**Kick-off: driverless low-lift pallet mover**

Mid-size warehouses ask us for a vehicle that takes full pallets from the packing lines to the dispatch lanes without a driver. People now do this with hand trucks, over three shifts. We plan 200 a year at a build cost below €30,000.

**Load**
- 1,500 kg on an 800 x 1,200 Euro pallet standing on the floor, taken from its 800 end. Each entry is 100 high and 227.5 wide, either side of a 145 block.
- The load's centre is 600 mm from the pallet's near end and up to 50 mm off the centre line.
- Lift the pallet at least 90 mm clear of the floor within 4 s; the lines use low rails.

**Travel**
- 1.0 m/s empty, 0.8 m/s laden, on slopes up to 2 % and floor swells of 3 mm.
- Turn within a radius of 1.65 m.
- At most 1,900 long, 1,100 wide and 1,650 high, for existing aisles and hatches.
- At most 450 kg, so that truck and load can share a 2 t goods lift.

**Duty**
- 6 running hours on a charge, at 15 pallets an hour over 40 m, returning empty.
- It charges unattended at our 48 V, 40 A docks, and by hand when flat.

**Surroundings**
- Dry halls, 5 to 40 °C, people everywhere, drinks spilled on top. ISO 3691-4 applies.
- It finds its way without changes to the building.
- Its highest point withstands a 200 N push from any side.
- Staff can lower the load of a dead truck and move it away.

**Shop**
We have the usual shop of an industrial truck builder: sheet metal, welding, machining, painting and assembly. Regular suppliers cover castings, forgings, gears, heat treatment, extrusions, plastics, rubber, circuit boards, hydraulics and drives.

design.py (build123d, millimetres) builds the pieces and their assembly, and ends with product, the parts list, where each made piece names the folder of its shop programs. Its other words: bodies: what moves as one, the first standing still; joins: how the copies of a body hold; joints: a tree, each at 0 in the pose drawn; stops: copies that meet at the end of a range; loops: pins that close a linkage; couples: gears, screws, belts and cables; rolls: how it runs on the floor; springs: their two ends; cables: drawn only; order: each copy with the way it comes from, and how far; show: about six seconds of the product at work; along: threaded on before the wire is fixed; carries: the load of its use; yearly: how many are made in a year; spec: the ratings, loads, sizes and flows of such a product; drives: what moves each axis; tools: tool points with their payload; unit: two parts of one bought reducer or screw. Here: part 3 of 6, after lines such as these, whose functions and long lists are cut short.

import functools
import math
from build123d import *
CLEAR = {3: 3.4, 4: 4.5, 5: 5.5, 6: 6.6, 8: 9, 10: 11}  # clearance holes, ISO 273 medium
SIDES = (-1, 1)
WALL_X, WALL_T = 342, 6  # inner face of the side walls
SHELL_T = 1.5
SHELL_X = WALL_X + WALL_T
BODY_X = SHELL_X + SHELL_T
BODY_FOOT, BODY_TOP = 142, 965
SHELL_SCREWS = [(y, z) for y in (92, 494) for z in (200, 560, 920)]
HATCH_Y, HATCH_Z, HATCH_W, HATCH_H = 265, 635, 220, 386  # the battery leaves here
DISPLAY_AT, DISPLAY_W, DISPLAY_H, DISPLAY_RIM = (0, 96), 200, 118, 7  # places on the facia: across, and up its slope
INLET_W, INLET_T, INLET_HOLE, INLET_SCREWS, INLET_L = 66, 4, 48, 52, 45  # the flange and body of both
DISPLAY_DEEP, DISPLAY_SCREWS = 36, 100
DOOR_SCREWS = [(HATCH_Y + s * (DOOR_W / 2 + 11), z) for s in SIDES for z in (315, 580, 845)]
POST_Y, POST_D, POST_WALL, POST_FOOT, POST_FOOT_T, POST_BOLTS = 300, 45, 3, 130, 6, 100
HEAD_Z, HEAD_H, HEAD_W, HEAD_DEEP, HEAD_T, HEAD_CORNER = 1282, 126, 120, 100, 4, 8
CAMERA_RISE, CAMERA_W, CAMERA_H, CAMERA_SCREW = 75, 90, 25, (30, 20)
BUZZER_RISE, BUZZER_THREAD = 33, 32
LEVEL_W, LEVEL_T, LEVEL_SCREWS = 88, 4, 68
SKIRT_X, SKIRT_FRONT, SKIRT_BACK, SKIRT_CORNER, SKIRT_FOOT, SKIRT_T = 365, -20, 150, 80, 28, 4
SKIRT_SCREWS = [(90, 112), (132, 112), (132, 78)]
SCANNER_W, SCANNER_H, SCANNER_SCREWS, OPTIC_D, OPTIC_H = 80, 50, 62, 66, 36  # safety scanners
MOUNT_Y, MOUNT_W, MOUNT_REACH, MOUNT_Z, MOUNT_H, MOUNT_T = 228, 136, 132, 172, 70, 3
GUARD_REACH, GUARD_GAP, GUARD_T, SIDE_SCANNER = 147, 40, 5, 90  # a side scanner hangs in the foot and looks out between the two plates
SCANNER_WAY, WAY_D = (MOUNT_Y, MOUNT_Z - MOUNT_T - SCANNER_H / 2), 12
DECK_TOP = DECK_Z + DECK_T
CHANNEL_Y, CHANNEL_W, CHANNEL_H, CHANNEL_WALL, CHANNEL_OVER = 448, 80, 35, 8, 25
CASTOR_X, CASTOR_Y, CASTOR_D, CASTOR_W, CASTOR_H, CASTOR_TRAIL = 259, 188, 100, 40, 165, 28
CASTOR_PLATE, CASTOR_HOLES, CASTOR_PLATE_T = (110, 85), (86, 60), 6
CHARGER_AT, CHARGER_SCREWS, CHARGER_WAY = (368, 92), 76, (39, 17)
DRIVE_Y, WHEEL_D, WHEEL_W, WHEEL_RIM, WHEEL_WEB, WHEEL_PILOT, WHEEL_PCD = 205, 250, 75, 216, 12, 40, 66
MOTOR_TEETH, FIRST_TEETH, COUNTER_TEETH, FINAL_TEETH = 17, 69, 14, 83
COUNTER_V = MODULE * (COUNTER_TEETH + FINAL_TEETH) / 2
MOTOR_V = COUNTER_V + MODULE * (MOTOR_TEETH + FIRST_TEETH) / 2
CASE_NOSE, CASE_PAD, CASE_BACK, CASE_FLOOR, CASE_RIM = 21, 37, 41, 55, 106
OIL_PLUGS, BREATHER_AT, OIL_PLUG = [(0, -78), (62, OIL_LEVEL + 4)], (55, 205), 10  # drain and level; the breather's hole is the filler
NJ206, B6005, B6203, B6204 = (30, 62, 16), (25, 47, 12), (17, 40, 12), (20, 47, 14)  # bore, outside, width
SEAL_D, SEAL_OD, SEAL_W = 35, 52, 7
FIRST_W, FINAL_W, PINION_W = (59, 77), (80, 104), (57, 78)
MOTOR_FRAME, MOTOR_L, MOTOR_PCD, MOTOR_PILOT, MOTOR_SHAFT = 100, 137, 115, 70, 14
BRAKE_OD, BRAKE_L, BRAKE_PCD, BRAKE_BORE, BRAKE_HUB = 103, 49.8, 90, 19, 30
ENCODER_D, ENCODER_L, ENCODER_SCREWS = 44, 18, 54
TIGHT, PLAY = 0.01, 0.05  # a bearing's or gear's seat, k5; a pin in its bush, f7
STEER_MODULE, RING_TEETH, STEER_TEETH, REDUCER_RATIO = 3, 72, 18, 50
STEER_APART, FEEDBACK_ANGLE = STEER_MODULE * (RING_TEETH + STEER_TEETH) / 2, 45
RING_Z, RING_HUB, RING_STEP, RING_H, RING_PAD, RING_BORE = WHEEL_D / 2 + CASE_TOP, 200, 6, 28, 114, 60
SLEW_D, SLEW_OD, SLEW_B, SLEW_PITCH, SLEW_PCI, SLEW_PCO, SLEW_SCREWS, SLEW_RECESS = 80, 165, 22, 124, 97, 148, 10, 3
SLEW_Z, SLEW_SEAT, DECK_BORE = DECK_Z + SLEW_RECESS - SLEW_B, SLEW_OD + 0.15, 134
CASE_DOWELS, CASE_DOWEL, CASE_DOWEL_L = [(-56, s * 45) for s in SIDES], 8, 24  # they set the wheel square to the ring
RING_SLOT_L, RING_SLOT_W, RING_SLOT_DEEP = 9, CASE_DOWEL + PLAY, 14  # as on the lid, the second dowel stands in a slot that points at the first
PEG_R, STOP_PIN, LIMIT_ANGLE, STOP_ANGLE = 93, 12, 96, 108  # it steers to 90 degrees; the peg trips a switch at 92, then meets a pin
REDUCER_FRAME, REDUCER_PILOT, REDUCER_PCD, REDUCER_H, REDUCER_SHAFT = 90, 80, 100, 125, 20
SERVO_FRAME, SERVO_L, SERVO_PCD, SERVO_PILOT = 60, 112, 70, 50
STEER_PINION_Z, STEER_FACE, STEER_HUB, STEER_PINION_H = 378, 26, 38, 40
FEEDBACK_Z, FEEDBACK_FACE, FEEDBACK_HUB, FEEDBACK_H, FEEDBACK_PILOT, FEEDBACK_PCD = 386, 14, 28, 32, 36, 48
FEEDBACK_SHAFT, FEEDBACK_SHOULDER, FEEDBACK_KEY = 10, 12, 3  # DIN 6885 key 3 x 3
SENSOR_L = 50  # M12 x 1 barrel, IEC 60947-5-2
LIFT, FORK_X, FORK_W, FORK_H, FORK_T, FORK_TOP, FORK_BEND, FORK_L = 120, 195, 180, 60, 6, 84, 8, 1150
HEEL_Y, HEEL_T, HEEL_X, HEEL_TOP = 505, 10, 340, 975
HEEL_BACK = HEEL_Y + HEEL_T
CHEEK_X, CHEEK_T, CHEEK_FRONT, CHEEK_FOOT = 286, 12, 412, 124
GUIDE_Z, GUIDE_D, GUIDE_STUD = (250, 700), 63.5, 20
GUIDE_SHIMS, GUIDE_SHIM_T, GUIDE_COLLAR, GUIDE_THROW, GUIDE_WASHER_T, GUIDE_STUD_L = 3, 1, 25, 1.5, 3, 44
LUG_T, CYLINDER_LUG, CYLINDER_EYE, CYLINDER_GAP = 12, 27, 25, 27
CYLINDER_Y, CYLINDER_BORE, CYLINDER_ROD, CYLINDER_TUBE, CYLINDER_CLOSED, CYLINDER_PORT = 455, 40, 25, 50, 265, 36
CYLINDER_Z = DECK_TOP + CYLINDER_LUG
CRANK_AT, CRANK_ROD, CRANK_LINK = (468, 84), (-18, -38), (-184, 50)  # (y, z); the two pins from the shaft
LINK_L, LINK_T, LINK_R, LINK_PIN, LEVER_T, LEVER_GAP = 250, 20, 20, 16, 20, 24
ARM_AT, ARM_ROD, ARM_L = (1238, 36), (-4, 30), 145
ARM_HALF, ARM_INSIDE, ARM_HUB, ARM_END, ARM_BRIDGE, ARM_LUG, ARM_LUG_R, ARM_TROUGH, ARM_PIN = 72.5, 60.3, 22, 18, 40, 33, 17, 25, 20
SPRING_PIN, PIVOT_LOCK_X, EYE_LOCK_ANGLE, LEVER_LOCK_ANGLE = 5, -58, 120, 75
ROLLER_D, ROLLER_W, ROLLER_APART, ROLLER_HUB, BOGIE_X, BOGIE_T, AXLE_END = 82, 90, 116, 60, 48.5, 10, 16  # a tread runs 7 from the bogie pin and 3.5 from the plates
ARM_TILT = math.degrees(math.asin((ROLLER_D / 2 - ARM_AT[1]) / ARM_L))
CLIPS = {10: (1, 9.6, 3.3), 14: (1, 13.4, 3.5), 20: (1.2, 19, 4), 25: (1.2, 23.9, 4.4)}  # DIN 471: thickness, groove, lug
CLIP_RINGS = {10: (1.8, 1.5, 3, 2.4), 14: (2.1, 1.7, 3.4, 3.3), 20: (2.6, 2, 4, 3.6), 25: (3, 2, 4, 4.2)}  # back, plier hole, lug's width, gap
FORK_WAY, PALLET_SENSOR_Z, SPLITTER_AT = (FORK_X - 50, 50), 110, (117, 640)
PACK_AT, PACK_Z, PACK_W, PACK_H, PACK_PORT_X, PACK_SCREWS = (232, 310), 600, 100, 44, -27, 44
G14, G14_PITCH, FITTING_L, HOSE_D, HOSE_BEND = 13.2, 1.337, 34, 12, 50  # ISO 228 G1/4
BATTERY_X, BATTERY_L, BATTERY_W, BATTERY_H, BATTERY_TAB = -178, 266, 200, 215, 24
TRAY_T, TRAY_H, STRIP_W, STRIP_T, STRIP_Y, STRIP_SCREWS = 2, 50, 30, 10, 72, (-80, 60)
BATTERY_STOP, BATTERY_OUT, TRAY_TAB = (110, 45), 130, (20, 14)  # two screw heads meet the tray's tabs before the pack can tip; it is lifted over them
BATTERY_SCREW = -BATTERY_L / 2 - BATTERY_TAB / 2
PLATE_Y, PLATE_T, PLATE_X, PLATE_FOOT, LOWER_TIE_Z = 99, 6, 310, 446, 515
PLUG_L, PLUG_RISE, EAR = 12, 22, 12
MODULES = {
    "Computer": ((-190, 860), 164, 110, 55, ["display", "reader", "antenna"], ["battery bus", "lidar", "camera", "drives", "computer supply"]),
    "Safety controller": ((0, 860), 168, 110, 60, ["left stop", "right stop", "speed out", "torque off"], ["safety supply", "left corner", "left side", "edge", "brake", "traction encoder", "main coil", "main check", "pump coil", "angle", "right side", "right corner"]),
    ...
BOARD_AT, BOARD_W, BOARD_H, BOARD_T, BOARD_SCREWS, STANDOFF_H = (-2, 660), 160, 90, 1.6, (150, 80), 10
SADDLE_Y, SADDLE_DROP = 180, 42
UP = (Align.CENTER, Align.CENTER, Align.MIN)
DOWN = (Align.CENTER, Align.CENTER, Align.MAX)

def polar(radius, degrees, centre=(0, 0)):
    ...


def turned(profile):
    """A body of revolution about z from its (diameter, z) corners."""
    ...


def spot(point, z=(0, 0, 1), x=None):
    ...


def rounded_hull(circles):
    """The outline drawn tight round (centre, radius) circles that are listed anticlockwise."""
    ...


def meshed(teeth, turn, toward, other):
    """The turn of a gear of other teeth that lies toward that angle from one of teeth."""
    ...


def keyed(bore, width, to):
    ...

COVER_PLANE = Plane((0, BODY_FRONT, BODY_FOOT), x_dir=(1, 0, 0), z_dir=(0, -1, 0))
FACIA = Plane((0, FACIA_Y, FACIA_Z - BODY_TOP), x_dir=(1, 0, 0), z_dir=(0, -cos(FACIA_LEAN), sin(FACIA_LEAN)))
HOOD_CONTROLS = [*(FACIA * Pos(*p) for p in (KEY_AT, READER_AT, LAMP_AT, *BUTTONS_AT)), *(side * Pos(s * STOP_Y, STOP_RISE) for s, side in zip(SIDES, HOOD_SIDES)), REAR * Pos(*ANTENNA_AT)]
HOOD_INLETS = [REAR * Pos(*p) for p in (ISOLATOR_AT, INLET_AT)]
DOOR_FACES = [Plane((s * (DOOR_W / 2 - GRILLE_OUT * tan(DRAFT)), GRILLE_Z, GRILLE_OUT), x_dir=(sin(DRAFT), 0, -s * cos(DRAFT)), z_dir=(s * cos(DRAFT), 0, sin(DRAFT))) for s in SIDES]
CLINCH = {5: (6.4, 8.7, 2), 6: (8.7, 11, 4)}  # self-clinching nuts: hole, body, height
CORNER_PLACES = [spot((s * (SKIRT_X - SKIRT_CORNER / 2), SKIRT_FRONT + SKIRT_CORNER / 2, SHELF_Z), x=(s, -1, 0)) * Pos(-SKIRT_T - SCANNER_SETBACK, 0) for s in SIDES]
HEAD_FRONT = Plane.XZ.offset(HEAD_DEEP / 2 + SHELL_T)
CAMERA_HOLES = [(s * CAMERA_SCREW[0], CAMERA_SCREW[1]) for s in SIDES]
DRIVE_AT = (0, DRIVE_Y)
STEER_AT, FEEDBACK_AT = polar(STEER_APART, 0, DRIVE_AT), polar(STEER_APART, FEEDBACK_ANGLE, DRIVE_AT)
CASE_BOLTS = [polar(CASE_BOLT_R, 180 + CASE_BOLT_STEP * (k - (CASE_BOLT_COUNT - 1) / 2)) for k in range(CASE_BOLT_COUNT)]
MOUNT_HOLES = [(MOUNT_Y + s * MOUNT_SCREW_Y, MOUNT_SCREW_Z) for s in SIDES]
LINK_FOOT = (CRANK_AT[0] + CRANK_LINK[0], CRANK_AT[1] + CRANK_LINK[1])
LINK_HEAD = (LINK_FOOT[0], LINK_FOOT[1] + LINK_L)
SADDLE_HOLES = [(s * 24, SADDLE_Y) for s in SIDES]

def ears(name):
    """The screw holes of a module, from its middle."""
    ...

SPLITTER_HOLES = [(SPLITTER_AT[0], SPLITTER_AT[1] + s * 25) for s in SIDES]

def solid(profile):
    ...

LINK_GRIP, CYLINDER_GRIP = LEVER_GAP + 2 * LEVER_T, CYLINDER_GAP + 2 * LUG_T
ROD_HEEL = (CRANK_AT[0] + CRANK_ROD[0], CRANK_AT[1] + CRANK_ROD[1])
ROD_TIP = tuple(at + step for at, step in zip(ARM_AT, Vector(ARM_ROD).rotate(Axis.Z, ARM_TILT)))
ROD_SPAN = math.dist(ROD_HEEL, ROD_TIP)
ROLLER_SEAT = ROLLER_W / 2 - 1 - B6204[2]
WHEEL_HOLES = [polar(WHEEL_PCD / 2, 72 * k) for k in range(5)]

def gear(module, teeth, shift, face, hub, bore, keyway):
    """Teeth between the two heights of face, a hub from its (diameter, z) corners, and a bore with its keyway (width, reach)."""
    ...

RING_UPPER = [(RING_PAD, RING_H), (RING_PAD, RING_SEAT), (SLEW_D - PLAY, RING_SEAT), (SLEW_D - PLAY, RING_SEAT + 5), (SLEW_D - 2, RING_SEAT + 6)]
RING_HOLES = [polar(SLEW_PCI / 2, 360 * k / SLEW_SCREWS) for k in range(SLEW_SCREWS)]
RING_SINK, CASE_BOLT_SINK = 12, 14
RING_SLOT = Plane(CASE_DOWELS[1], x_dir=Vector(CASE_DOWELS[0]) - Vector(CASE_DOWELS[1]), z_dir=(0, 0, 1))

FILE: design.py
def make_steering_ring():
    with BuildPart() as ring:
        add(gear(STEER_MODULE, RING_TEETH, 0, (RING_STEP, RING_H), [(RING_HUB, 0), (RING_HUB, RING_H), *RING_UPPER], RING_BORE, None))
        with Locations(*[Location((*p, 0), (180, 0, 0)) for p in RING_HOLES]):
            CounterBoreHole(CLEAR[5] / 2, 5, RING_SINK)
        with Locations(*[(*p, RING_H) for p in CASE_BOLTS]):
            CounterBoreHole(CLEAR[10] / 2, 9, CASE_BOLT_SINK)
        with Locations(CASE_DOWELS[0]):
            Hole(CASE_DOWEL / 2 + TIGHT)
        with BuildSketch(RING_SLOT):
            SlotOverall(RING_SLOT_L, RING_SLOT_W)
        extrude(amount=RING_SLOT_DEEP, mode=Mode.SUBTRACT)
        with Locations((PEG_R, 0)):
            Hole(STOP_PIN / 2 - TIGHT)
    return ring.part


# ---------------------------------------------------------------- standard parts

CAP_HEADS = {3: (5.5, 2.5), 4: (7, 3), 5: (8.5, 4), 6: (10, 5), 8: (13, 6), 10: (16, 8)}  # ISO 4762: head, key
BUTTON_HEADS = {3: (5.7, 2), 4: (7.6, 2.5), 5: (9.5, 3), 6: (10.5, 4), 8: (14, 5)}  # ISO 7380: head, key
WASHER_T = 1.5
INNER_RINGS = {NJ206: 40.3, B6005: 32, B6203: 24.4, B6204: 28.6}


@functools.cache
def screw(designation):
    norm, size = designation.split(" M")
    d, length = map(int, size.split("x"))
    with BuildPart() as body:
        add(solid([(d - 1.2, -length), (d, 0.6 - length), (d, 0)]))
        top, key = 0, d / 2
        if norm == "ISO4762":
            (head, key), top = CAP_HEADS[d], d
            add(solid([(head, 0), (head, 0.9 * d), (head - 0.2 * d, d)]))
        elif norm == "ISO7380":
            (head, key), top = BUTTON_HEADS[d], 0.55 * d
            with BuildSketch(Plane.XZ):
                with BuildLine():
                    Polyline((0.38 * d, top), (0, top), (0, 0), (head / 2, 0), (head / 2, 0.08 * d))
                    RadiusArc((head / 2, 0.08 * d), (0.38 * d, top), -0.6 * head)
                make_face()
            revolve(axis=Axis.Z)
        elif norm == "ISO10642":
            add(solid([(d, -0.62 * d), (2.24 * d, 0)]))
        with BuildSketch(Plane.XY.offset(top)):
            RegularPolygon(key / 2, 6, major_radius=False)
        extrude(amount=-0.4 * d, mode=Mode.SUBTRACT)
    return body.part


def nut(d, flats, height, collar=0):
    with BuildPart() as body:
        with BuildSketch():
            RegularPolygon(flats / 2, 6, major_radius=False)
        extrude(amount=height)
        add(solid([(flats, 0), (1.2 * flats, 0.06 * flats), (1.2 * flats, height - 0.06 * flats), (flats, height)]), mode=Mode.INTERSECT)
        if collar:
            add(solid([(0.94 * flats, height), (0.8 * flats, height + collar)]))
        Hole(d / 2)
    return body.part


def dowel(d, length):
    return solid([(0.8 * d, 0), (d, 0.1 * d), (d, length - 0.1 * d), (0.8 * d, length)])


def spring_pin(length):
    with BuildPart() as pin:
        add(turned([(3, -length / 2), (SPRING_PIN - 0.8, -length / 2), (SPRING_PIN, 1 - length / 2), (SPRING_PIN, length / 2 - 1), (SPRING_PIN - 0.8, length / 2), (3, length / 2)]))
        Box(SPRING_PIN, 0.6, length, align=(Align.MIN, Align.CENTER, Align.CENTER), mode=Mode.SUBTRACT)
    return pin.part


def circlip(d):
    (t, groove, reach), (back, eye, wide, gap) = CLIPS[d], CLIP_RINGS[d]
    inner, side = groove / 2, (gap + wide) / 2
    with BuildPart() as ring:
        with BuildSketch() as flat:
            with Locations((0, 0.2 * back)):
                Circle(inner + 0.8 * back)
            with Locations(*[(s * side, -0.6 * inner) for s in SIDES]):
                Rectangle(wide, inner + reach, align=(Align.CENTER, Align.MAX))
            Circle(inner + reach, mode=Mode.INTERSECT)
            Circle(inner, mode=Mode.SUBTRACT)
            Rectangle(gap, inner + 2 * reach, align=(Align.CENTER, Align.MAX), mode=Mode.SUBTRACT)
            fillet(flat.vertices(), 0.15 * back)
            with Locations(*[(s * side, -math.sqrt((inner + reach - eye) ** 2 - side**2)) for s in SIDES]):
                Circle(eye / 2, mode=Mode.SUBTRACT)
        extrude(amount=t)
    return ring.part


def bush(size):
    bore, outside, length, rim = size
    wall = (outside - bore) / 2
    return turned([(bore, wall), (rim, wall), (rim, 0), (outside, 0), (outside, wall + 0.6 - length), (outside - 0.5, wall - length), (bore, wall - length)])


def plain_bush(size):
    bore, outside, length = size
    return turned([(bore, 0), (outside - 0.5, 0), (outside, 0.6), (outside, length - 0.6), (outside - 0.5, length), (bore, length)])


def sleeve(inside, outside, low, high):
    return turned([(inside, low), (outside, low), (outside, high), (inside, high)])


def inner_ring(size):
    return sleeve(size[0], INNER_RINGS[size], 0, size[2])


def outer_ring(size):
    """With its balls or rollers and their cage or shields, which lie below the faces."""
    bore, d, wide = size
    half = [(INNER_RINGS[size] + 0.5, 0.3), (0.7 * d + 0.3 * bore, 0.3), (0.7 * d + 0.3 * bore, 0), (d - 0.6, 0), (d, 0.3)]
    return turned([*half, *((e, wide - z) for e, z in reversed(half))])


def parallel_key(key):
    with BuildPart() as bar:
        with BuildSketch():
            SlotOverall(key[2], key[0])
        extrude(amount=key[1])
    return bar.part


def clinch_nut(d):
    shank, body, height = CLINCH[d]
    return turned([(d, -0.9), (shank, -0.9), (shank, 0), (body, 0), (body, height), (d, height)])


def make_oil_plug():
    with BuildPart() as plug:
        add(solid([(OIL_PLUG - 1.2, -8), (OIL_PLUG, -7.4), (OIL_PLUG, -0.6), (OIL_PLUG - 1.2, 0)]))
        with BuildSketch():
            RegularPolygon(2.5, 6, major_radius=False)
        extrude(amount=-4, mode=Mode.SUBTRACT)
    return plug.part


def make_breather():
    with BuildPart() as breather:
        add(nut(3, 14, 6))
        add(turned([(3, -8), (OIL_PLUG - 1.2, -8), (OIL_PLUG, -7.4), (OIL_PLUG, 8), (13, 8), (13, 12), (11, 13), (0, 13), (0, 10), (3, 10)]))
        with Locations(Location((0, 0, 7), (0, 90, 0))):
            Hole(0.75)
    return breather.part


def make_standoff():
    with BuildPart() as standoff:
        with BuildSketch():
            RegularPolygon(2.75, 6, major_radius=False, rotation=30)
        extrude(amount=STANDOFF_H)
        Cylinder(1.5, 6, align=DOWN)
        with Locations((0, 0, STANDOFF_H)):
            Hole(1.5, 6)
    return standoff.part


def make_shaft_seal():
    return turned([(SEAL_D + 3, 0), (SEAL_OD - 1, 0), (SEAL_OD, 0.7), (SEAL_OD, SEAL_W - 0.7), (SEAL_OD - 1, SEAL_W), (SEAL_OD - 4, SEAL_W), (SEAL_OD - 4, 2), (SEAL_D + 4.5, 2), (SEAL_D + 4.5, SEAL_W - 0.5), (SEAL_D + 3, SEAL_W - 0.5), (SEAL_D, 5), (SEAL_D + 3, 2)])


def cable_bush(d, rim, length):
    """Its slit end snaps behind a wall that is length thick."""
    with BuildPart() as ring:
        add(turned([(d - 2.4, 2), (rim, 2), (rim, 0), (d - 0.2, 0), (d - 0.2, -length - 0.2), (d + 0.7, -length - 0.2), (d - 0.8, -length - 2.5), (d - 2.4, -length - 2.5)]))
        with Locations((0, 0, -1)):
            with PolarLocations(0, 2, 45, 180):
                Box(rim, 0.2 * d, 2 * length, align=DOWN, mode=Mode.SUBTRACT)
    return ring.part


# ---------------------------------------------------------------- bought drives and wheels

SLEW_RIDGE, SLEW_SINK = 6.2, 5.4
MOTOR_FLANGE, MOTOR_PLUG, REDUCER_FLANGE, SERVO_FLANGE = 10, 58, 10, 8
BRAKE_HOLES = [polar(BRAKE_PCD / 2, 90 + 120 * k) for k in range(3)]
ENCODER_HOLES = [(s * ENCODER_SCREWS / 2, 0) for s in SIDES]
SERVO_HOLES = [polar(SERVO_PCD / 2, 45 + 90 * k) for k in range(4)]
SERVO_PLUGS, FEEDBACK_L = (-12, 12), 45
RELEASE_Z, RELEASE_L = 36, 42


def make_slew_outer_ring():
    gap, mid = SLEW_PITCH + 0.5, SLEW_B / 2
    with BuildPart() as ring:
        add(turned([(gap, 0), (SLEW_OD - 2, 0), (SLEW_OD, 1), (SLEW_OD, SLEW_B - 1), (SLEW_OD - 2, SLEW_B), (gap, SLEW_B), (gap, mid + SLEW_RIDGE), (gap + 2 * SLEW_RIDGE, mid), (gap, mid - SLEW_RIDGE)]))
        with Locations((0, 0, SLEW_B)):
            with PolarLocations(SLEW_PCO / 2, SLEW_SCREWS):
                CounterBoreHole(CLEAR[5] / 2, 4.75, SLEW_SINK)
    return ring.part


def make_slew_inner_ring():
    gap, mid = SLEW_PITCH - 0.5, SLEW_B / 2
    with BuildPart() as ring:
        rollers = [(gap, mid - SLEW_RIDGE), (SLEW_PITCH, mid - SLEW_RIDGE), (SLEW_PITCH + 2 * SLEW_RIDGE, mid), (SLEW_PITCH, mid + SLEW_RIDGE), (gap, mid + SLEW_RIDGE)]
        add(turned([(SLEW_D, 1), (SLEW_D + 2, 0), (gap, 0), *rollers, (gap, SLEW_B), (SLEW_D + 2, SLEW_B), (SLEW_D, SLEW_B - 1)]))
        with Locations(*RING_HOLES):
            Hole(2.5)
    return ring.part


def square_flange(frame, circle, hole):
    with BuildSketch() as plate:
        RectangleRounded(frame, frame, 5)
        with PolarLocations(circle / 2, 4, 45):
            Circle(hole / 2, mode=Mode.SUBTRACT)
    return plate.sketch


def keyed_shaft(profile, keys):
    """A unit's shaft as sold, with its keys (width, reach, from, to) on +x."""
    with BuildPart() as shaft:
        add(solid(profile))
        for width, reach, low, high in keys:
            with BuildSketch(Plane((0, 0, (low + high) / 2), x_dir=(0, 0, 1), z_dir=(1, 0, 0))):
                SlotOverall(high - low, width - 0.02)
            extrude(amount=reach)
    return shaft.part


def make_traction_motor():
    with BuildPart() as motor:
        extrude(square_flange(MOTOR_FRAME, MOTOR_PCD, CLEAR[8]), -MOTOR_FLANGE)
        add(solid([(MOTOR_FRAME - 3, -MOTOR_L), (MOTOR_FRAME - 1, 1 - MOTOR_L), (MOTOR_FRAME - 1, 0), (MOTOR_PILOT - PLAY, 0), (MOTOR_PILOT - PLAY, 2.5), (MOTOR_PILOT - 1, 3)]))
        with Locations(Location((0, 0, -CASE_PAD), (-90, 0, 0))):
            Cylinder(10, MOTOR_PLUG, align=UP)
        Hole(10 + PLAY)
        with Locations(*[Location((x, -y, -MOTOR_L), (180, 0, 0)) for x, y in BRAKE_HOLES]):
            Hole(2.5, 13)
    return motor.part


def make_traction_shaft():
    t, groove, _ = CLIPS[MOTOR_SHAFT]
    seat, clip, tail = PINION_W[0] - CASE_PAD, PINION_W[1] - CASE_PAD, -MOTOR_L - BRAKE_L
    rear = [(8 + TIGHT, tail - 13), (8 + TIGHT, tail + 2), (BRAKE_BORE - 2 * TIGHT, tail + 2), (BRAKE_BORE - 2 * TIGHT, -MOTOR_L - 7), (20, -MOTOR_L - 7)]
    nose = [(20, seat), (MOTOR_SHAFT + TIGHT, seat), (MOTOR_SHAFT + TIGHT, clip), (groove, clip), (groove, clip + t + 0.1), (MOTOR_SHAFT, clip + t + 0.1), (MOTOR_SHAFT, clip + 3), (MOTOR_SHAFT - 2, clip + 4)]
    return keyed_shaft(rear + nose, [(5, 9, seat + 2, clip - 2), (6, 12, -MOTOR_L - 26, -MOTOR_L - 8)])


def make_brake_body():
    with BuildPart() as body:
        add(sleeve(BRAKE_HUB + 1, BRAKE_OD, 0, 7))
        add(turned([(BRAKE_HUB + 1, 14.2), (BRAKE_OD, 14.2), (BRAKE_OD, BRAKE_L - 1), (BRAKE_OD - 2, BRAKE_L), (BRAKE_HUB + 1, BRAKE_L)]))
        with BuildSketch(Plane.XY.offset(RELEASE_Z)):  # the hand release has no latch; its lever points at the cover when the wheel is straight
            Circle(BRAKE_OD / 2 + 5)
            Circle(BRAKE_OD / 2 + 2, mode=Mode.SUBTRACT)
            Rectangle(BRAKE_OD, 2 * BRAKE_OD, align=(Align.MIN, Align.CENTER), mode=Mode.INTERSECT)
            with Locations(*[(0, s * (BRAKE_OD / 2 + 2)) for s in SIDES]):
                Rectangle(8, 6)
        extrude(amount=5, both=True)
        with Locations(Location((BRAKE_OD / 2 + 3, 0, RELEASE_Z), (0, 90, 0))):
            add(solid([(8, 0), (8, RELEASE_L - 18), (14, RELEASE_L - 16), (14, RELEASE_L - 2), (10, RELEASE_L)]))
        with Locations(*BRAKE_HOLES):
            Cylinder(4.5, 20, align=UP)
            Hole(2.65)
        with Locations(*[(*p, BRAKE_L) for p in ENCODER_HOLES]):
            Hole(1.5, 8)
    return body.part


def make_brake_rotor():
    with BuildPart() as rotor:
        add(solid([(79, 7.1), (79, 14.1), (BRAKE_HUB, 14.1), (BRAKE_HUB, 27)]))
        extrude(keyed(BRAKE_BORE, 6, 12.3), BRAKE_L, mode=Mode.SUBTRACT)
    return rotor.part


def make_encoder_housing():
    with BuildPart() as housing:
        with BuildSketch():
            SlotCenterToCenter(ENCODER_SCREWS, 10)
            with Locations(*ENCODER_HOLES):
                Circle(CLEAR[3] / 2, mode=Mode.SUBTRACT)
        extrude(amount=3)
        Cylinder(ENCODER_D / 2, ENCODER_L, align=UP)
        add(solid([(15, 0), (15, 8), (34, 8), (34, ENCODER_L - 3)]), mode=Mode.SUBTRACT)
    return housing.part


def make_encoder_disc():
    return turned([(8, 1), (14.8, 1), (14.8, 9), (32, 9), (32, 10), (8, 10)])


def tyre(inside, outside, wide):
    with BuildPart() as tread:
        add(sleeve(inside, outside, -wide / 2, wide / 2))
        fillet(tread.edges().filter_by(GeomType.CIRCLE).group_by(SortBy.RADIUS)[-1], 4)
    return tread.part


def make_wheel_centre():
    half = [(WHEEL_RIM, WHEEL_W / 2), (WHEEL_RIM - 14, WHEEL_W / 2), (WHEEL_RIM - 20, WHEEL_WEB / 2), (WHEEL_PILOT + 1, WHEEL_WEB / 2), (WHEEL_PILOT, WHEEL_WEB / 2 - 0.5)]
    with BuildPart() as centre:
        add(turned([*half, *((d, -z) for d, z in reversed(half))]))
        with Locations(*WHEEL_HOLES):
            Hole(CLEAR[10] / 2)
    return centre.part


def make_roller_core():
    half = [(ROLLER_HUB, ROLLER_W / 2), (B6204[1] + 1, ROLLER_W / 2), (B6204[1] - 2 * TIGHT, ROLLER_W / 2 - 0.5), (B6204[1] - 2 * TIGHT, ROLLER_SEAT), (42, ROLLER_SEAT)]
    return turned([*half, *((d, -z) for d, z in reversed(half))])


def make_reducer_case():
    with BuildPart() as case:
        extrude(square_flange(REDUCER_FRAME, REDUCER_PCD, CLEAR[6]), REDUCER_FLANGE)
        add(solid([(REDUCER_PILOT - 1, -5), (REDUCER_PILOT - PLAY, -4.5), (REDUCER_PILOT - PLAY, 0), (REDUCER_FRAME - 2, 0), (REDUCER_FRAME - 2, REDUCER_H - 30)]))
        with BuildSketch(Plane.XY.offset(REDUCER_H)):
            RectangleRounded(SERVO_FRAME + 2, SERVO_FRAME + 2, 5)
        extrude(amount=-30)
        add(solid([(25.1, -5), (25.1, 60), (30.1, 60), (30.1, REDUCER_H - 4), (SERVO_PILOT, REDUCER_H - 4), (SERVO_PILOT, REDUCER_H)]), mode=Mode.SUBTRACT)
        with Locations(*[(*p, REDUCER_H) for p in SERVO_HOLES]):
            Hole(2.5, 11)
    return case.part


def make_reducer_output():
    end, shoulder = STEER_PINION_Z - DECK_TOP, STEER_PINION_Z + STEER_PINION_H - DECK_TOP
    return keyed_shaft([(REDUCER_SHAFT - 2, end), (REDUCER_SHAFT + TIGHT, end + 1), (REDUCER_SHAFT + TIGHT, shoulder), (25, shoulder), (25, 60), (29.9, 60), (29.9, 70)], [(6, 12.5, end + 4, shoulder - 4)])


def make_reducer_input():
    with BuildPart() as hub:
        add(solid([(30, 70.5), (30, REDUCER_H - 6)]))
        with BuildSketch(Plane.XY.offset(REDUCER_H)):
            add(keyed(MOTOR_SHAFT, 5, 9.3))
        extrude(amount=-31, mode=Mode.SUBTRACT)
    return hub.part


def make_steering_motor():
    with BuildPart() as motor:
        with BuildSketch():
            Rectangle(SERVO_FRAME - 2, SERVO_FRAME - 2)
            Circle(SERVO_FRAME / 2, mode=Mode.INTERSECT)
        extrude(amount=SERVO_L)
        extrude(square_flange(SERVO_FRAME, SERVO_PCD, CLEAR[5]), SERVO_FLANGE)
        Cylinder((SERVO_PILOT - PLAY) / 2, 3, align=DOWN)
        with Locations((0, 0, SERVO_L - 25)):
            Cylinder(MOTOR_SHAFT / 2 + PLAY, SERVO_L, align=DOWN, mode=Mode.SUBTRACT)
        with Locations(*[(x, 0, SERVO_L) for x in SERVO_PLUGS]):
            Cylinder(8, PLUG_L, align=UP)
    return motor.part


def make_steering_shaft():
    return keyed_shaft([(MOTOR_SHAFT - 1, -30), (MOTOR_SHAFT + TIGHT, -29.5), (MOTOR_SHAFT + TIGHT, SERVO_L - 25.1)], [(5, 9, -27, -7)])


def make_angle_encoder():
    bore = FEEDBACK_SHOULDER + 2 * PLAY
    with BuildPart() as encoder:
        add(turned([(bore, -10), (FEEDBACK_PILOT - PLAY, -10), (FEEDBACK_PILOT - PLAY, 0), (58, 0), (58, FEEDBACK_L), (14, FEEDBACK_L), (14, FEEDBACK_L + PLUG_L), (0, FEEDBACK_L + PLUG_L), (0, 20.1), (bore, 20.1)]))
        with PolarLocations(FEEDBACK_PCD / 2, 3):
            Cylinder(2, 8, align=UP, mode=Mode.SUBTRACT)
    return encoder.part


def make_angle_shaft():
    t, groove, _ = CLIPS[FEEDBACK_SHAFT]
    seat, clip, shoulder = FEEDBACK_SHAFT - 2 * TIGHT, FEEDBACK_Z - DECK_TOP, FEEDBACK_Z + FEEDBACK_H - DECK_TOP
    tip = [(seat - 1, clip - 4), (seat, clip - 3.5), (seat, clip - t - 0.1), (groove, clip - t - 0.1), (groove, clip), (seat, clip)]
    return keyed_shaft([*tip, (seat, shoulder), (FEEDBACK_SHOULDER, shoulder), (FEEDBACK_SHOULDER, 20)], [(FEEDBACK_KEY, 6.2, clip + 3.5, shoulder - 3.5)])


CASTOR_RACE, CASTOR_CROWN, CASTOR_CROWN_T, CASTOR_AXLE = 72, 130, 10, (CASTOR_TRAIL, CASTOR_D / 2)
ROCKER_AT, ROCKER_X, ROCKER_T, ROCKER_STOP, ROCKER_PIN, ROCKER_RANGE = (-48, 56), CASTOR_W / 2 + 2, 5, 22, 8, (-3, 7.5)
SPRING_X, SPRING_D, SPRING_WIRE, SPRING_L, SPRING_FREE = 37, 24, 4, 60, 67
SPRING_Z, SPRING_SEATS = CASTOR_CROWN - SPRING_L, [(s * SPRING_X, 0) for s in SIDES]


def make_castor_plate():
    with BuildPart() as plate:
        with BuildSketch(Plane.XY.offset(CASTOR_H)):
            RectangleRounded(*CASTOR_PLATE, 10)
            with GridLocations(*CASTOR_HOLES, 2, 2):
                Circle(CLEAR[8] / 2, mode=Mode.SUBTRACT)
        extrude(amount=-CASTOR_PLATE_T)
        add(solid([(36, CASTOR_CROWN - 4), (36, CASTOR_CROWN - 0.1), (20, CASTOR_CROWN - 0.1), (20, CASTOR_CROWN + CASTOR_CROWN_T), (CASTOR_RACE, CASTOR_CROWN + CASTOR_CROWN_T), (CASTOR_RACE - 6, CASTOR_H)]))
    return plate.part


def make_castor_fork():
    inside = ROCKER_X + ROCKER_T + 0.2
    outside = inside + ROCKER_T
    with BuildPart() as fork:
        with BuildSketch(Plane.YZ):
            add(rounded_hull([(ROCKER_AT, 14), ((-23, 48), 6), ((-19, CASTOR_CROWN + 2), 2), ((-38, CASTOR_CROWN + 2), 2)]))
            SlotArc(CenterArc(ROCKER_AT, ROCKER_STOP, ROCKER_RANGE[0], ROCKER_RANGE[1] - ROCKER_RANGE[0], mode=Mode.PRIVATE), ROCKER_PIN + 0.04, mode=Mode.SUBTRACT)
        extrude(amount=outside, both=True)
        Box(2 * inside, 2 * CASTOR_D, 2 * CASTOR_H, mode=Mode.SUBTRACT)
        with BuildSketch(Plane.XY.offset(CASTOR_CROWN)):
            Circle(CASTOR_RACE / 2)
            SlotCenterToCenter(2 * SPRING_X, SPRING_D + 2)
            Rectangle(2 * outside, 42, align=(Align.CENTER, Align.MAX))
            Circle(10.05, mode=Mode.SUBTRACT)
        extrude(amount=CASTOR_CROWN_T)
        with Locations(*[(*p, CASTOR_CROWN) for p in SPRING_SEATS]):
            Cylinder(SPRING_D / 2 - SPRING_WIRE - 1, 5, align=DOWN)
        with Locations(Location((0, *ROCKER_AT), (0, 90, 0))):
            add(solid([(18, -outside - 6), (18, -outside), (12, -outside), (12, outside), (18, outside), (18, outside + 6)]))
    return fork.part


def make_castor_rocker():
    outside = ROCKER_X + ROCKER_T
    with BuildPart() as rocker:
        with BuildSketch(Plane.YZ):
            add(rounded_hull([(ROCKER_AT, 12), (CASTOR_AXLE, 15)]))
        extrude(amount=outside, both=True)
        with BuildSketch(Plane.XY.offset(SPRING_Z)):
            SlotCenterToCenter(2 * SPRING_X, SPRING_D + 2)
        extrude(amount=-10)
        with Locations(*[(*p, SPRING_Z) for p in SPRING_SEATS]):
            Cylinder(SPRING_D / 2 - SPRING_WIRE - 1, 5, align=UP)
        with Locations(Location((0, *polar(ROCKER_STOP, 0, ROCKER_AT)), (0, 90, 0))):  # its stop pins run in the fork's slots
            Cylinder(ROCKER_PIN / 2, 2 * (outside + ROCKER_T))
        Box(2 * ROCKER_X, 2 * CASTOR_D, 2 * CASTOR_H, mode=Mode.SUBTRACT)
        with Locations(Location((0, *CASTOR_AXLE), (0, 90, 0))):
            add(solid([(18, -outside - 6), (18, -outside), (12, -outside), (12, outside), (18, outside), (18, outside + 6)]))
        with Locations(Location((0, *ROCKER_AT), (0, 90, 0))):
            Cylinder(10, 2 * outside)
            Hole(6.05)
    return rocker.part


def make_castor_spring():
    return sleeve(SPRING_D - 2 * SPRING_WIRE, SPRING_D, 0, SPRING_L)


def make_castor_core():
    half = [(76, CASTOR_W / 2), (68, CASTOR_W / 2), (66, 6), (32, 6), (30, CASTOR_W / 2 + 1.9), (12.1, CASTOR_W / 2 + 1.9)]
    return turned([*half, *((d, -z) for d, z in reversed(half))])


GUIDE_PACK = GUIDE_SHIMS * GUIDE_SHIM_T
GUIDE_X = CHEEK_X + CHEEK_T + GUIDE_PACK
GUIDE_REACH = WALL_X - CHANNEL_WALL - GUIDE_X - 0.5


def make_guide_stud():
    with BuildPart() as stud:
        add(solid([(GUIDE_STUD - 3, -GUIDE_STUD_L), (GUIDE_STUD, 1.5 - GUIDE_STUD_L), (GUIDE_STUD, 0), (40, 0), (40, 5), (30, 5), (30, 29), (40, 29), (40, GUIDE_REACH - 1), (36, GUIDE_REACH)]))
        with Locations((0, -GUIDE_THROW)):
            Cylinder((GUIDE_COLLAR - PLAY) / 2, CHEEK_T - 0.5, align=DOWN)
        with BuildSketch(Plane.XY.offset(-GUIDE_STUD_L)):  # a key turns and holds it here
            RegularPolygon(4, 6, major_radius=False)
        extrude(amount=6, mode=Mode.SUBTRACT)
    return stud.part


def make_guide_roller():
    return turned([(30.1, 5.1), (GUIDE_D - 3, 5.1), (GUIDE_D, 6.6), (GUIDE_D, 27.4), (GUIDE_D - 3, 28.9), (30.1, 28.9)])

# ---------------------------------------------------------------- bought hydraulics and supply

EYE_NECK, PISTON_Z, PISTON_L, PORT_OUT, PORT_DEEP, OIL_WAY = 24, 42, 25, 35, 12, 5
GLAND_Z, BARREL_END = PISTON_Z + PISTON_L + LIFT, CYLINDER_CLOSED - EYE_NECK - 12
PUMP_D, PUMP_L, TANK_D, TANK_L, COIL_L, PUMP_STUDS, PUMP_STUD_Z = 80, 150, 94, 115, 45, (-13, 13), 100
BATTERY_Z, BATTERY_FOOT = DECK_TOP + TRAY_T + STRIP_T, 4
BATTERY_PLUGS = {"plus": (-40, -45), "minus": (-16, -45), "data": (8, -45), "socket": (70, -45), "charge minus": (70, 46), "charge plus": (70, 70)}
BATTERY_STOPS = [spot((BATTERY_STOP[0], s * BATTERY_W / 2, BATTERY_STOP[1]), (0, s, 0)) for s in SIDES]
CHARGER_T, CHARGER_PADS, CHARGER_BED, CHARGER_SINK, CHARGER_SPIGOT = 12, [(0, -11), (0, 11)], 7, 7.5, 10


def cylinder_eye(z, way):
    with BuildPart() as eye:
        with BuildSketch(Plane.YZ):
            with Locations((0, z)):
                Circle(ARM_PIN)
                with Locations((0, way * EYE_NECK / 2)):
                    Rectangle(1.6 * ARM_PIN, EYE_NECK)
                Circle(ARM_PIN / 2, mode=Mode.SUBTRACT)
        extrude(amount=CYLINDER_EYE / 2, both=True)
    return eye.part


def make_cylinder_barrel():
    with BuildPart() as barrel:
        add(solid([(CYLINDER_TUBE - 4, EYE_NECK), (CYLINDER_TUBE, EYE_NECK + 2), (CYLINDER_TUBE, BARREL_END - 2), (CYLINDER_TUBE - 4, BARREL_END)]))
        add(cylinder_eye(0, 1))
        with Locations(Location((PORT_OUT, 0, CYLINDER_PORT), (0, 90, 0))):
            Cylinder(G14 / 2 + 4, PORT_OUT / 2, align=DOWN)
            Hole(G14 / 2, PORT_DEEP)
            Hole(OIL_WAY / 2, PORT_OUT)
        add(solid([(16, CYLINDER_PORT - 4), (16, PISTON_Z), (CYLINDER_BORE, PISTON_Z), (CYLINDER_BORE, GLAND_Z), (CYLINDER_ROD + 2 * PLAY, GLAND_Z), (CYLINDER_ROD + 2 * PLAY, BARREL_END)]), mode=Mode.SUBTRACT)
        with Locations(Location((CYLINDER_TUBE / 2, 0, GLAND_Z - 2), (0, 90, 0))):  # breather
            Hole(1.5, 8)
    return barrel.part


def make_cylinder_rod():
    with BuildPart() as rod:
        add(solid([(CYLINDER_BORE - 2 * PLAY, PISTON_Z), (CYLINDER_BORE - 2 * PLAY, PISTON_Z + PISTON_L), (CYLINDER_ROD, PISTON_Z + PISTON_L), (CYLINDER_ROD, CYLINDER_CLOSED - EYE_NECK + 2)]))
        add(cylinder_eye(CYLINDER_CLOSED, -1))
    return rod.part


def make_power_pack():
    with BuildPart() as pack:
        Box(PACK_W, PACK_W, PACK_H, align=UP)
        add(solid([(PUMP_D, PACK_H), (PUMP_D, PACK_H + PUMP_L - 6), (PUMP_D - 12, PACK_H + PUMP_L)]))
        Cylinder(22, 55, align=DOWN)  # gear pump
        Cylinder(TANK_D / 2 - 2, 10, align=DOWN)
        with Locations(Location((0, -PACK_W / 2, PACK_H / 2), (90, 0, 0))):  # lowering valve
            Cylinder(18, COIL_L, align=UP)
        with Locations(*[Location((x, 0, PUMP_STUD_Z), (90, 0, 0)) for x in PUMP_STUDS]):
            Cylinder(6, PACK_W / 2, align=UP)
        with Locations(*[Location((PACK_W / 2, s * PACK_SCREWS / 2, PACK_H / 2), (0, 90, 0)) for s in SIDES]):
            Hole(4, 16)
        with Locations(Location((PACK_PORT_X, PACK_W / 2, PACK_H / 2), (-90, 0, 0))):
            Hole(G14 / 2, PORT_DEEP)
            Hole(OIL_WAY / 2, PACK_W / 2 + 2)
        with Locations((PACK_PORT_X, 0, -10)):
            Cylinder(OIL_WAY / 2, PACK_H / 2 + 12, align=UP, mode=Mode.SUBTRACT)
    return pack.part


def make_oil_tank():
    with BuildPart() as tank:
        Cylinder(TANK_D / 2, TANK_L, align=DOWN)
        fillet(tank.edges().group_by(Axis.Z)[0], 10)
        offset(amount=-2, openings=tank.faces().sort_by(Axis.Z)[-1])
    return tank.part


HOSE_SEAT = 18


def make_hose_fitting():
    with BuildPart() as fitting:
        add(nut(OIL_WAY, 19, 12))
        add(turned([(OIL_WAY, -10), (G14 - 1.5, -10), (G14, -9), (G14, 12), (17, 12), (17, FITTING_L), (HOSE_D, FITTING_L), (HOSE_D, HOSE_SEAT), (OIL_WAY, HOSE_SEAT)]))
    return fitting.part


PACK_PORT = (PACK_AT[0] + PACK_PORT_X, PACK_AT[1] + PACK_W / 2, PACK_Z + PACK_H / 2)
LIFT_PORT = (PORT_OUT, CYLINDER_Y, CYLINDER_Z + CYLINDER_PORT)


def make_hose():
    (x, y, z), (u, v, w) = PACK_PORT, LIFT_PORT
    with BuildPart() as hose:
        with BuildLine() as way:
            FilletPolyline((x, y + HOSE_SEAT, z), (x, v, z), (x, v, w), (u + HOSE_SEAT, v, w), radius=HOSE_BEND)
        with BuildSketch(Plane((x, y + HOSE_SEAT, z), z_dir=(0, 1, 0))):
            Circle(HOSE_D / 2)
            Circle(OIL_WAY / 2, mode=Mode.SUBTRACT)
        sweep(path=way.line)
    return hose.part


def make_battery():
    with BuildPart() as battery:
        Box(BATTERY_L, BATTERY_W, BATTERY_H, align=UP)
        fillet(battery.edges().filter_by(Axis.Z), 8)
        with BuildSketch():
            with Locations((BATTERY_SCREW + 6, 0)):
                RectangleRounded(BATTERY_TAB + 12, BATTERY_W - 24, 5)
            with Locations(*[(BATTERY_SCREW, s * STRIP_Y) for s in SIDES]):
                Circle(CLEAR[6] / 2, mode=Mode.SUBTRACT)
        extrude(amount=BATTERY_FOOT)
        with BuildSketch(Plane.XY.offset(BATTERY_H - 50)):  # handle
            with Locations((-BATTERY_L / 2, 0)):
                RectangleRounded(76, 124, 14)
                RectangleRounded(56, 104, 6, mode=Mode.SUBTRACT)
        extrude(amount=16)
        with BuildSketch(Plane.XZ):  # carrying handle
            with Locations((0, BATTERY_H)):
                RectangleRounded(124, 76, 14)
                RectangleRounded(104, 56, 6, mode=Mode.SUBTRACT)
        extrude(amount=8, both=True)
        with Locations(*BATTERY_STOPS):
            Hole(3, 12)
        with Locations(*[(*p, BATTERY_H) for p in BATTERY_PLUGS.values()]):
            Box(18, 18, PLUG_L, align=UP)
    return battery.part


def make_charging_block():
    """Its screws' heads lie 4.5 under the copper; its spigot insulates both pads' studs through the wall."""
    with BuildPart() as block:
        with BuildSketch():
            RectangleRounded(CHARGER_SCREWS + 20, 44, 6)
        extrude(amount=CHARGER_T)
        with BuildSketch():
            SlotOverall(CHARGER_WAY[0] - 1, CHARGER_WAY[1] - 1, rotation=90)
        extrude(amount=-CHARGER_SPIGOT)
        with Locations(*[(s * CHARGER_SCREWS / 2, 0, CHARGER_T) for s in SIDES]):
            CounterBoreHole(CLEAR[6] / 2, 5.5, CHARGER_SINK)
        pad = make_charging_pad()
        with Locations(*[(*p, CHARGER_BED) for p in CHARGER_PADS]):
            add(pad, mode=Mode.SUBTRACT)
    return block.part


def make_charging_pad():
    with BuildPart() as pad:
        Box(CHARGER_SCREWS - 20, 14, 8, align=UP)
        chamfer(pad.edges().group_by(Axis.Z)[-1], 3)
        Cylinder(3, CHARGER_BED + CHARGER_SPIGOT, align=DOWN)
    return pad.part


# ---------------------------------------------------------------- bought sensors and controls

BARREL, BARREL_L, ARC_LAMP_L, CAMERA_L, BUZZER_L, SPLITTER_T, SPLITTER_H, EAR_T = 22, 40, 24, 24, 28, 16, 64, 3
SPLITTER_PLUGS = (-9, 0, 9)


def plugs(name):
    """(plug, x, 1 on the upper edge or -1 on the lower) of a module, from its middle."""
    _, w, _, _, *edges = MODULES[name]
    return [(plug, (k + 0.5) * w / len(edge) - w / 2, way) for way, edge in zip((1, -1), edges) for k, plug in enumerate(edge)]


def module(name):
    _, w, h, deep, *_ = MODULES[name]
    with BuildPart() as case:
        Box(w, h, deep, align=UP)
        fillet(case.edges().filter_by(Axis.Y).group_by(Axis.Z)[-1], 3)
        if h > 60:  # cooling ribs
            with Locations((0, 0, deep)):
                with GridLocations(12, 0, w // 12 - 2, 1):
                    Box(6, h, 10, mode=Mode.SUBTRACT)
        with Locations(*ears(name)):
            Box(EAR + 0.2, EAR, EAR_T, align=UP)
            Hole(CLEAR[4] / 2)
        with Locations(*[(x, way * (h + PLUG_L) / 2, PLUG_RISE) for _, x, way in plugs(name)]):
            Box(12, PLUG_L, 12)
    return case.part


def scanner_body(width, height, screws):
    with BuildPart() as scanner:
        with BuildSketch():
            RectangleRounded(width, width, (width - screws) / 2)
            with GridLocations(screws, screws, 2, 2):
                Circle(2, mode=Mode.SUBTRACT)
        extrude(amount=height)
    return scanner.part


def scanner_optic(d):
    with BuildPart() as optic:
        add(solid([(d, 0), (d, 5), (d - 5, OPTIC_H)]))
        fillet(optic.edges().group_by(Axis.Z)[-1], 4)
    return optic.part


def make_barrel_sensor():
    return solid([(11, 0), (12, 0.5), (12, SENSOR_L - 6), (9, SENSOR_L - 6), (9, SENSOR_L)])


def make_splitter():
    with BuildPart() as box:
        with BuildSketch():
            RectangleRounded(32, SPLITTER_H, 2)
            with Locations(*[(0, z - SPLITTER_AT[1]) for _, z in SPLITTER_HOLES]):
                Circle(CLEAR[4] / 2, mode=Mode.SUBTRACT)
        extrude(amount=SPLITTER_T)
        with Locations(*[Location((x, y * (SPLITTER_H + PLUG_L) / 2, SPLITTER_T / 2), (90, 0, 0)) for x, y in ((0, 1), *((x, -1) for x in SPLITTER_PLUGS))]):
            Cylinder(4, PLUG_L)
    return box.part


def make_cable_saddle():
    with BuildPart() as saddle:
        with BuildSketch(Plane.XZ):
            Rectangle(62, SADDLE_DROP, align=(Align.CENTER, Align.MAX))
            with Locations((0, -SADDLE_DROP / 2)):
                RectangleRounded(36, 16, 6, mode=Mode.SUBTRACT)
        extrude(amount=7, both=True)
        with Locations(*[(x, 0) for x, _ in SADDLE_HOLES]):
            Hole(2.5, 14)
    return saddle.part


def panel_fitting(front, length=BARREL_L, thread=BARREL):
    """A turned front on a threaded barrel that goes through the panel."""
    return solid([(thread - 3, -length), (thread - 3, -16), (thread, -16), (thread, 0), *front])


def make_push_button():
    return panel_fitting([(29, 0), (29, 7), (26, 10), (22, 10), (22, 12), (20, 13)])


def make_key_switch():
    with BuildPart() as switch:
        add(panel_fitting([(29, 0), (29, 7), (26, 10), (18, 10), (18, 16)]))
        with BuildSketch(Plane.YZ):
            with Locations((0, 26)):
                RectangleRounded(20, 22, 7)
        extrude(amount=1.2, both=True)
    return switch.part


def make_stop_body():
    return panel_fitting([(58, 0), (58, 1), (29.5, 1), (29.5, 11)])


def make_stop_head():
    with BuildPart() as head:
        add(solid([(18, 11), (18, 20), (40, 20), (40, 39)]))
        fillet(head.edges().group_by(Axis.Z)[-1], 9)
    return head.part


def panel_pad(w, h):
    with BuildPart() as pad:
        with BuildSketch():
            RectangleRounded(w, h, 12)
        extrude(amount=10)
        fillet(pad.edges().group_by(Axis.Z)[-1], 4)
        add(panel_fitting([]))
    return pad.part


def make_antenna():
    with BuildPart() as antenna:
        add(panel_fitting([(50, 0), (46, 24)]))
        fillet(antenna.edges().group_by(Axis.Z)[-1], 10)
    return antenna.part


def flanged_fitting(front):
    """A turned front on a square flange, with a body that goes through the panel."""
    with BuildPart() as fitting:
        with BuildSketch():
            RectangleRounded(INLET_W, INLET_W, (INLET_W - INLET_SCREWS) / 2)
            with GridLocations(INLET_SCREWS, INLET_SCREWS, 2, 2):
                Circle(CLEAR[4] / 2, mode=Mode.SUBTRACT)
        extrude(amount=INLET_T)
        add(solid([(INLET_HOLE - 3, -INLET_L), (INLET_HOLE - 1, 1 - INLET_L), (INLET_HOLE - 1, INLET_T), *front]))
    return fitting.part


def make_isolator():
    with BuildPart() as switch:
        add(flanged_fitting([(50, INLET_T), (48, 14)]))
        with BuildSketch(Plane.XY.offset(14)):
            SlotOverall(46, 12, rotation=90)
        extrude(amount=16)
    return switch.part


def make_charging_socket():
    with BuildPart() as socket:
        add(flanged_fitting([(46, INLET_T), (46, 16), (52, 16), (52, 21), (48, 23)]))
        with Locations((0, 27, INLET_T)):
            Box(20, 10, 18, align=UP)
    return socket.part


def make_arc_lamp():
    return panel_fitting([(26, 0), (26, 3), (24, 5), (8, 5), (8, 3)], ARC_LAMP_L)


def make_buzzer():
    return panel_fitting([(46, 0), (46, 16), (42, 20), (34, 20), (34, 17)], BUZZER_L, BUZZER_THREAD)


def make_camera():
    with BuildPart() as camera:
        with BuildSketch(Plane.XY.offset(2)):
            RectangleRounded(CAMERA_W, CAMERA_H, 9.5)
        extrude(amount=-CAMERA_L - 2)
        with Locations(*[(x, y - 6, -SHELL_T) for x, y in CAMERA_HOLES]):
            Box(12, 22, 5, align=DOWN)
        with Locations(*CAMERA_HOLES):
            Hole(1.5)
        with Locations(*[(x, 0, 2) for x in (-28, -10, 14, 30)]):
            Hole(4.5, 1)
    return camera.part


def make_display():
    with BuildPart() as display:
        with BuildSketch():
            RectangleRounded(DISPLAY_W, DISPLAY_H, 6)
            Rectangle(DISPLAY_W - 32, DISPLAY_H - 24, mode=Mode.SUBTRACT)
        extrude(amount=4)
        with BuildSketch():
            RectangleRounded(DISPLAY_W - 2 * DISPLAY_RIM - 1, DISPLAY_H - 2 * DISPLAY_RIM - 1, 4)
        extrude(amount=-DISPLAY_DEEP)
        with Locations(*[Location((s * DISPLAY_SCREWS / 2, 0, -DISPLAY_DEEP), (180, 0, 0)) for s in SIDES]):
            Hole(2, 9)
    return display.part


def make_display_glass():
    with BuildPart() as glass:
        Box(DISPLAY_W - 32, DISPLAY_H - 24, 3, align=UP)
    return glass.part


# ---------------------------------------------------------------- where everything lies


def across(x, y=0, z=0):
    """x along the truck, y up, z to the right."""
    return spot((x, y, z), (1, 0, 0), (0, 1, 0))


def outward(s, x, y=0, z=0):
    """y up, z to the side s."""
    return spot((x, y, z), (s, 0, 0), (0, s, 0))


def facing(y, x=0, z=0):
    """x to the right, y up, z toward the cover."""
    return spot((x, y, z), (0, -1, 0), (1, 0, 0))


def on(frames, points=((0, 0),), z=0, flip=False):
    """Points (x, y) at the height z of one frame or of each of several."""
    return [frame * Pos(*p, z) * Rot(180 * flip, 0, 0) for frame in (frames if isinstance(frames, list) else [frames]) for p in points]


def both_faces(frames, half):
    return [frame * Rot(180 * flip, 0, 0) * Pos(0, 0, half) for frame in frames for flip in (1, 0)]


FLOOR, PAIRS = Pos(), [(s, t) for s in SIDES for t in SIDES]
WALLS = [[outward(s, s * SHELL_X, y, z) for s in SIDES for y, z in holes] for holes in (SHELL_SCREWS, DOOR_SCREWS, SKIRT_SCREWS, MOUNT_HOLES, [SCANNER_WAY])]
DOORS = [outward(s, s * BODY_X, HATCH_Y) for s in SIDES]
GRILLES = [door * Location(face) for door in DOORS for face in DOOR_FACES]
COVER, HOOD, HEAD, PLATE = Location(COVER_PLANE), Pos(0, 0, BODY_TOP), Pos(0, POST_Y, HEAD_Z), facing(PLATE_Y)
KEY, READER, LAMP, *BUTTONS, LEFT_STOP, RIGHT_STOP, ANTENNA = CONTROLS = [HOOD * place for place in HOOD_CONTROLS]
ISOLATOR, INLET = (HOOD * place for place in HOOD_INLETS)
DISPLAY = HOOD * Location(FACIA) * Pos(*DISPLAY_AT)
CAMERA, BUZZER = on(HEAD * Location(HEAD_FRONT), [(0, CAMERA_RISE), (0, BUZZER_RISE)])
LIDAR = HEAD * Pos(0, 0, HEAD_H + LEVEL_T)
MOUNTS = [spot((s * SHELL_X, MOUNT_Y, MOUNT_Z), x=(s, 0, 0)) for s in SIDES]
GUARDS = on(MOUNTS, z=MOUNT_T + GUARD_GAP)
SIDE_PLACES = on(MOUNTS, [(SIDE_SCANNER, 0)])
SCANNERS = on(CORNER_PLACES, z=SKIRT_T) + on(SIDE_PLACES, z=-MOUNT_T - SCANNER_H)
CASTORS = [Pos(s * CASTOR_X, CASTOR_Y) for s in SIDES]
CASTOR_AXLES = [castor * across(0, *CASTOR_AXLE) for castor in CASTORS]
CHARGER = across(SHELL_X, *CHARGER_AT)
BOARD = PLATE * Pos(*BOARD_AT, STANDOFF_H)
SPLITTER = facing(HEEL_Y, *SPLITTER_AT)

DRIVE = spot((0, DRIVE_Y, WHEEL_D / 2), (-1, 0, 0), (0, -1, 0))
COUNTER_TURN = meshed(FINAL_TEETH, 90, 90, COUNTER_TEETH)
OUTPUT, COUNTER = DRIVE * Rot(0, 0, 90), DRIVE * Pos(0, COUNTER_V) * Rot(0, 0, COUNTER_TURN)
MOTOR = DRIVE * Pos(0, MOTOR_V, CASE_PAD)
ROTOR = MOTOR * Rot(0, 0, meshed(FIRST_TEETH, COUNTER_TURN, 90, MOTOR_TEETH))
BRAKE, BRAKE_ROTOR = on([MOTOR, ROTOR], z=-MOTOR_L, flip=True)
RING, SLEW = Pos(*DRIVE_AT, RING_Z), Pos(*DRIVE_AT, SLEW_Z + SLEW_B) * Rot(180, 0, 0)
REDUCER, FEEDBACK = Pos(*STEER_AT, DECK_TOP), Pos(*FEEDBACK_AT, DECK_TOP) * Rot(0, 0, FEEDBACK_ANGLE)
STEER_TURN, FEEDBACK_TURN = (Rot(0, 0, meshed(RING_TEETH, 0, toward, STEER_TEETH)) for toward in (0, FEEDBACK_ANGLE))
STEER_GEAR, FEEDBACK_GEAR = Pos(*STEER_AT, STEER_PINION_Z) * STEER_TURN, Pos(*FEEDBACK_AT, FEEDBACK_Z) * FEEDBACK_TURN
SERVO = REDUCER * Pos(0, 0, REDUCER_H)

LUG_APART = (LEVER_GAP + LEVER_T) / 2
CYLINDER, PACK, BATTERY = Pos(0, CYLINDER_Y, CYLINDER_Z), Pos(*PACK_AT, PACK_Z), Pos(BATTERY_X, HATCH_Y, BATTERY_Z)
CYLINDER_PINS = [across(-CYLINDER_GRIP / 2, CYLINDER_Y, CYLINDER_Z + rise) for rise in (0, CYLINDER_CLOSED)]
GUIDES = [outward(s, s * GUIDE_X, CHANNEL_Y, z) for s in SIDES for z in GUIDE_Z]
CRANKS = [across(s * FORK_X, *CRANK_AT) for s in SIDES]
CRANK_SHAFTS = [outward(s, s * FORK_X, *CRANK_AT) for s in SIDES]
LINK_PINS = [outward(-s, s * (FORK_X + LINK_GRIP / 2), *p) * Rot(0, 0, -s * turn) for s in SIDES for p, turn in ((LINK_HEAD, 0), (LINK_FOOT, LEVER_LOCK_ANGLE))]
RODS = [spot((s * FORK_X, *ROD_HEEL), (0, *(b - a for a, b in zip(ROD_HEEL, ROD_TIP))), (1, 0, 0)) for s in SIDES]
EYES = [rod * spot((0, 0, z), (1, 0, 0), (0, 0, way)) for rod in RODS for z, way in ((0, 1), (ROD_SPAN, -1))]
ARMS = [Pos(s * FORK_X, *ARM_AT) * Rot(ARM_TILT, 0, 0) for s in SIDES]
BOSSES = [outward(t, s * FORK_X + t * (FORK_W / 2 - FORK_T), *ARM_AT) for s, t in PAIRS]
BOGIES = [across(s * FORK_X, *polar(ARM_L, ARM_TILT, ARM_AT)) for s in SIDES]
ROLLERS = on(BOGIES, [(t * ROLLER_APART / 2, 0) for t in SIDES])
FORK_TIP = HEEL_BACK + FORK_L
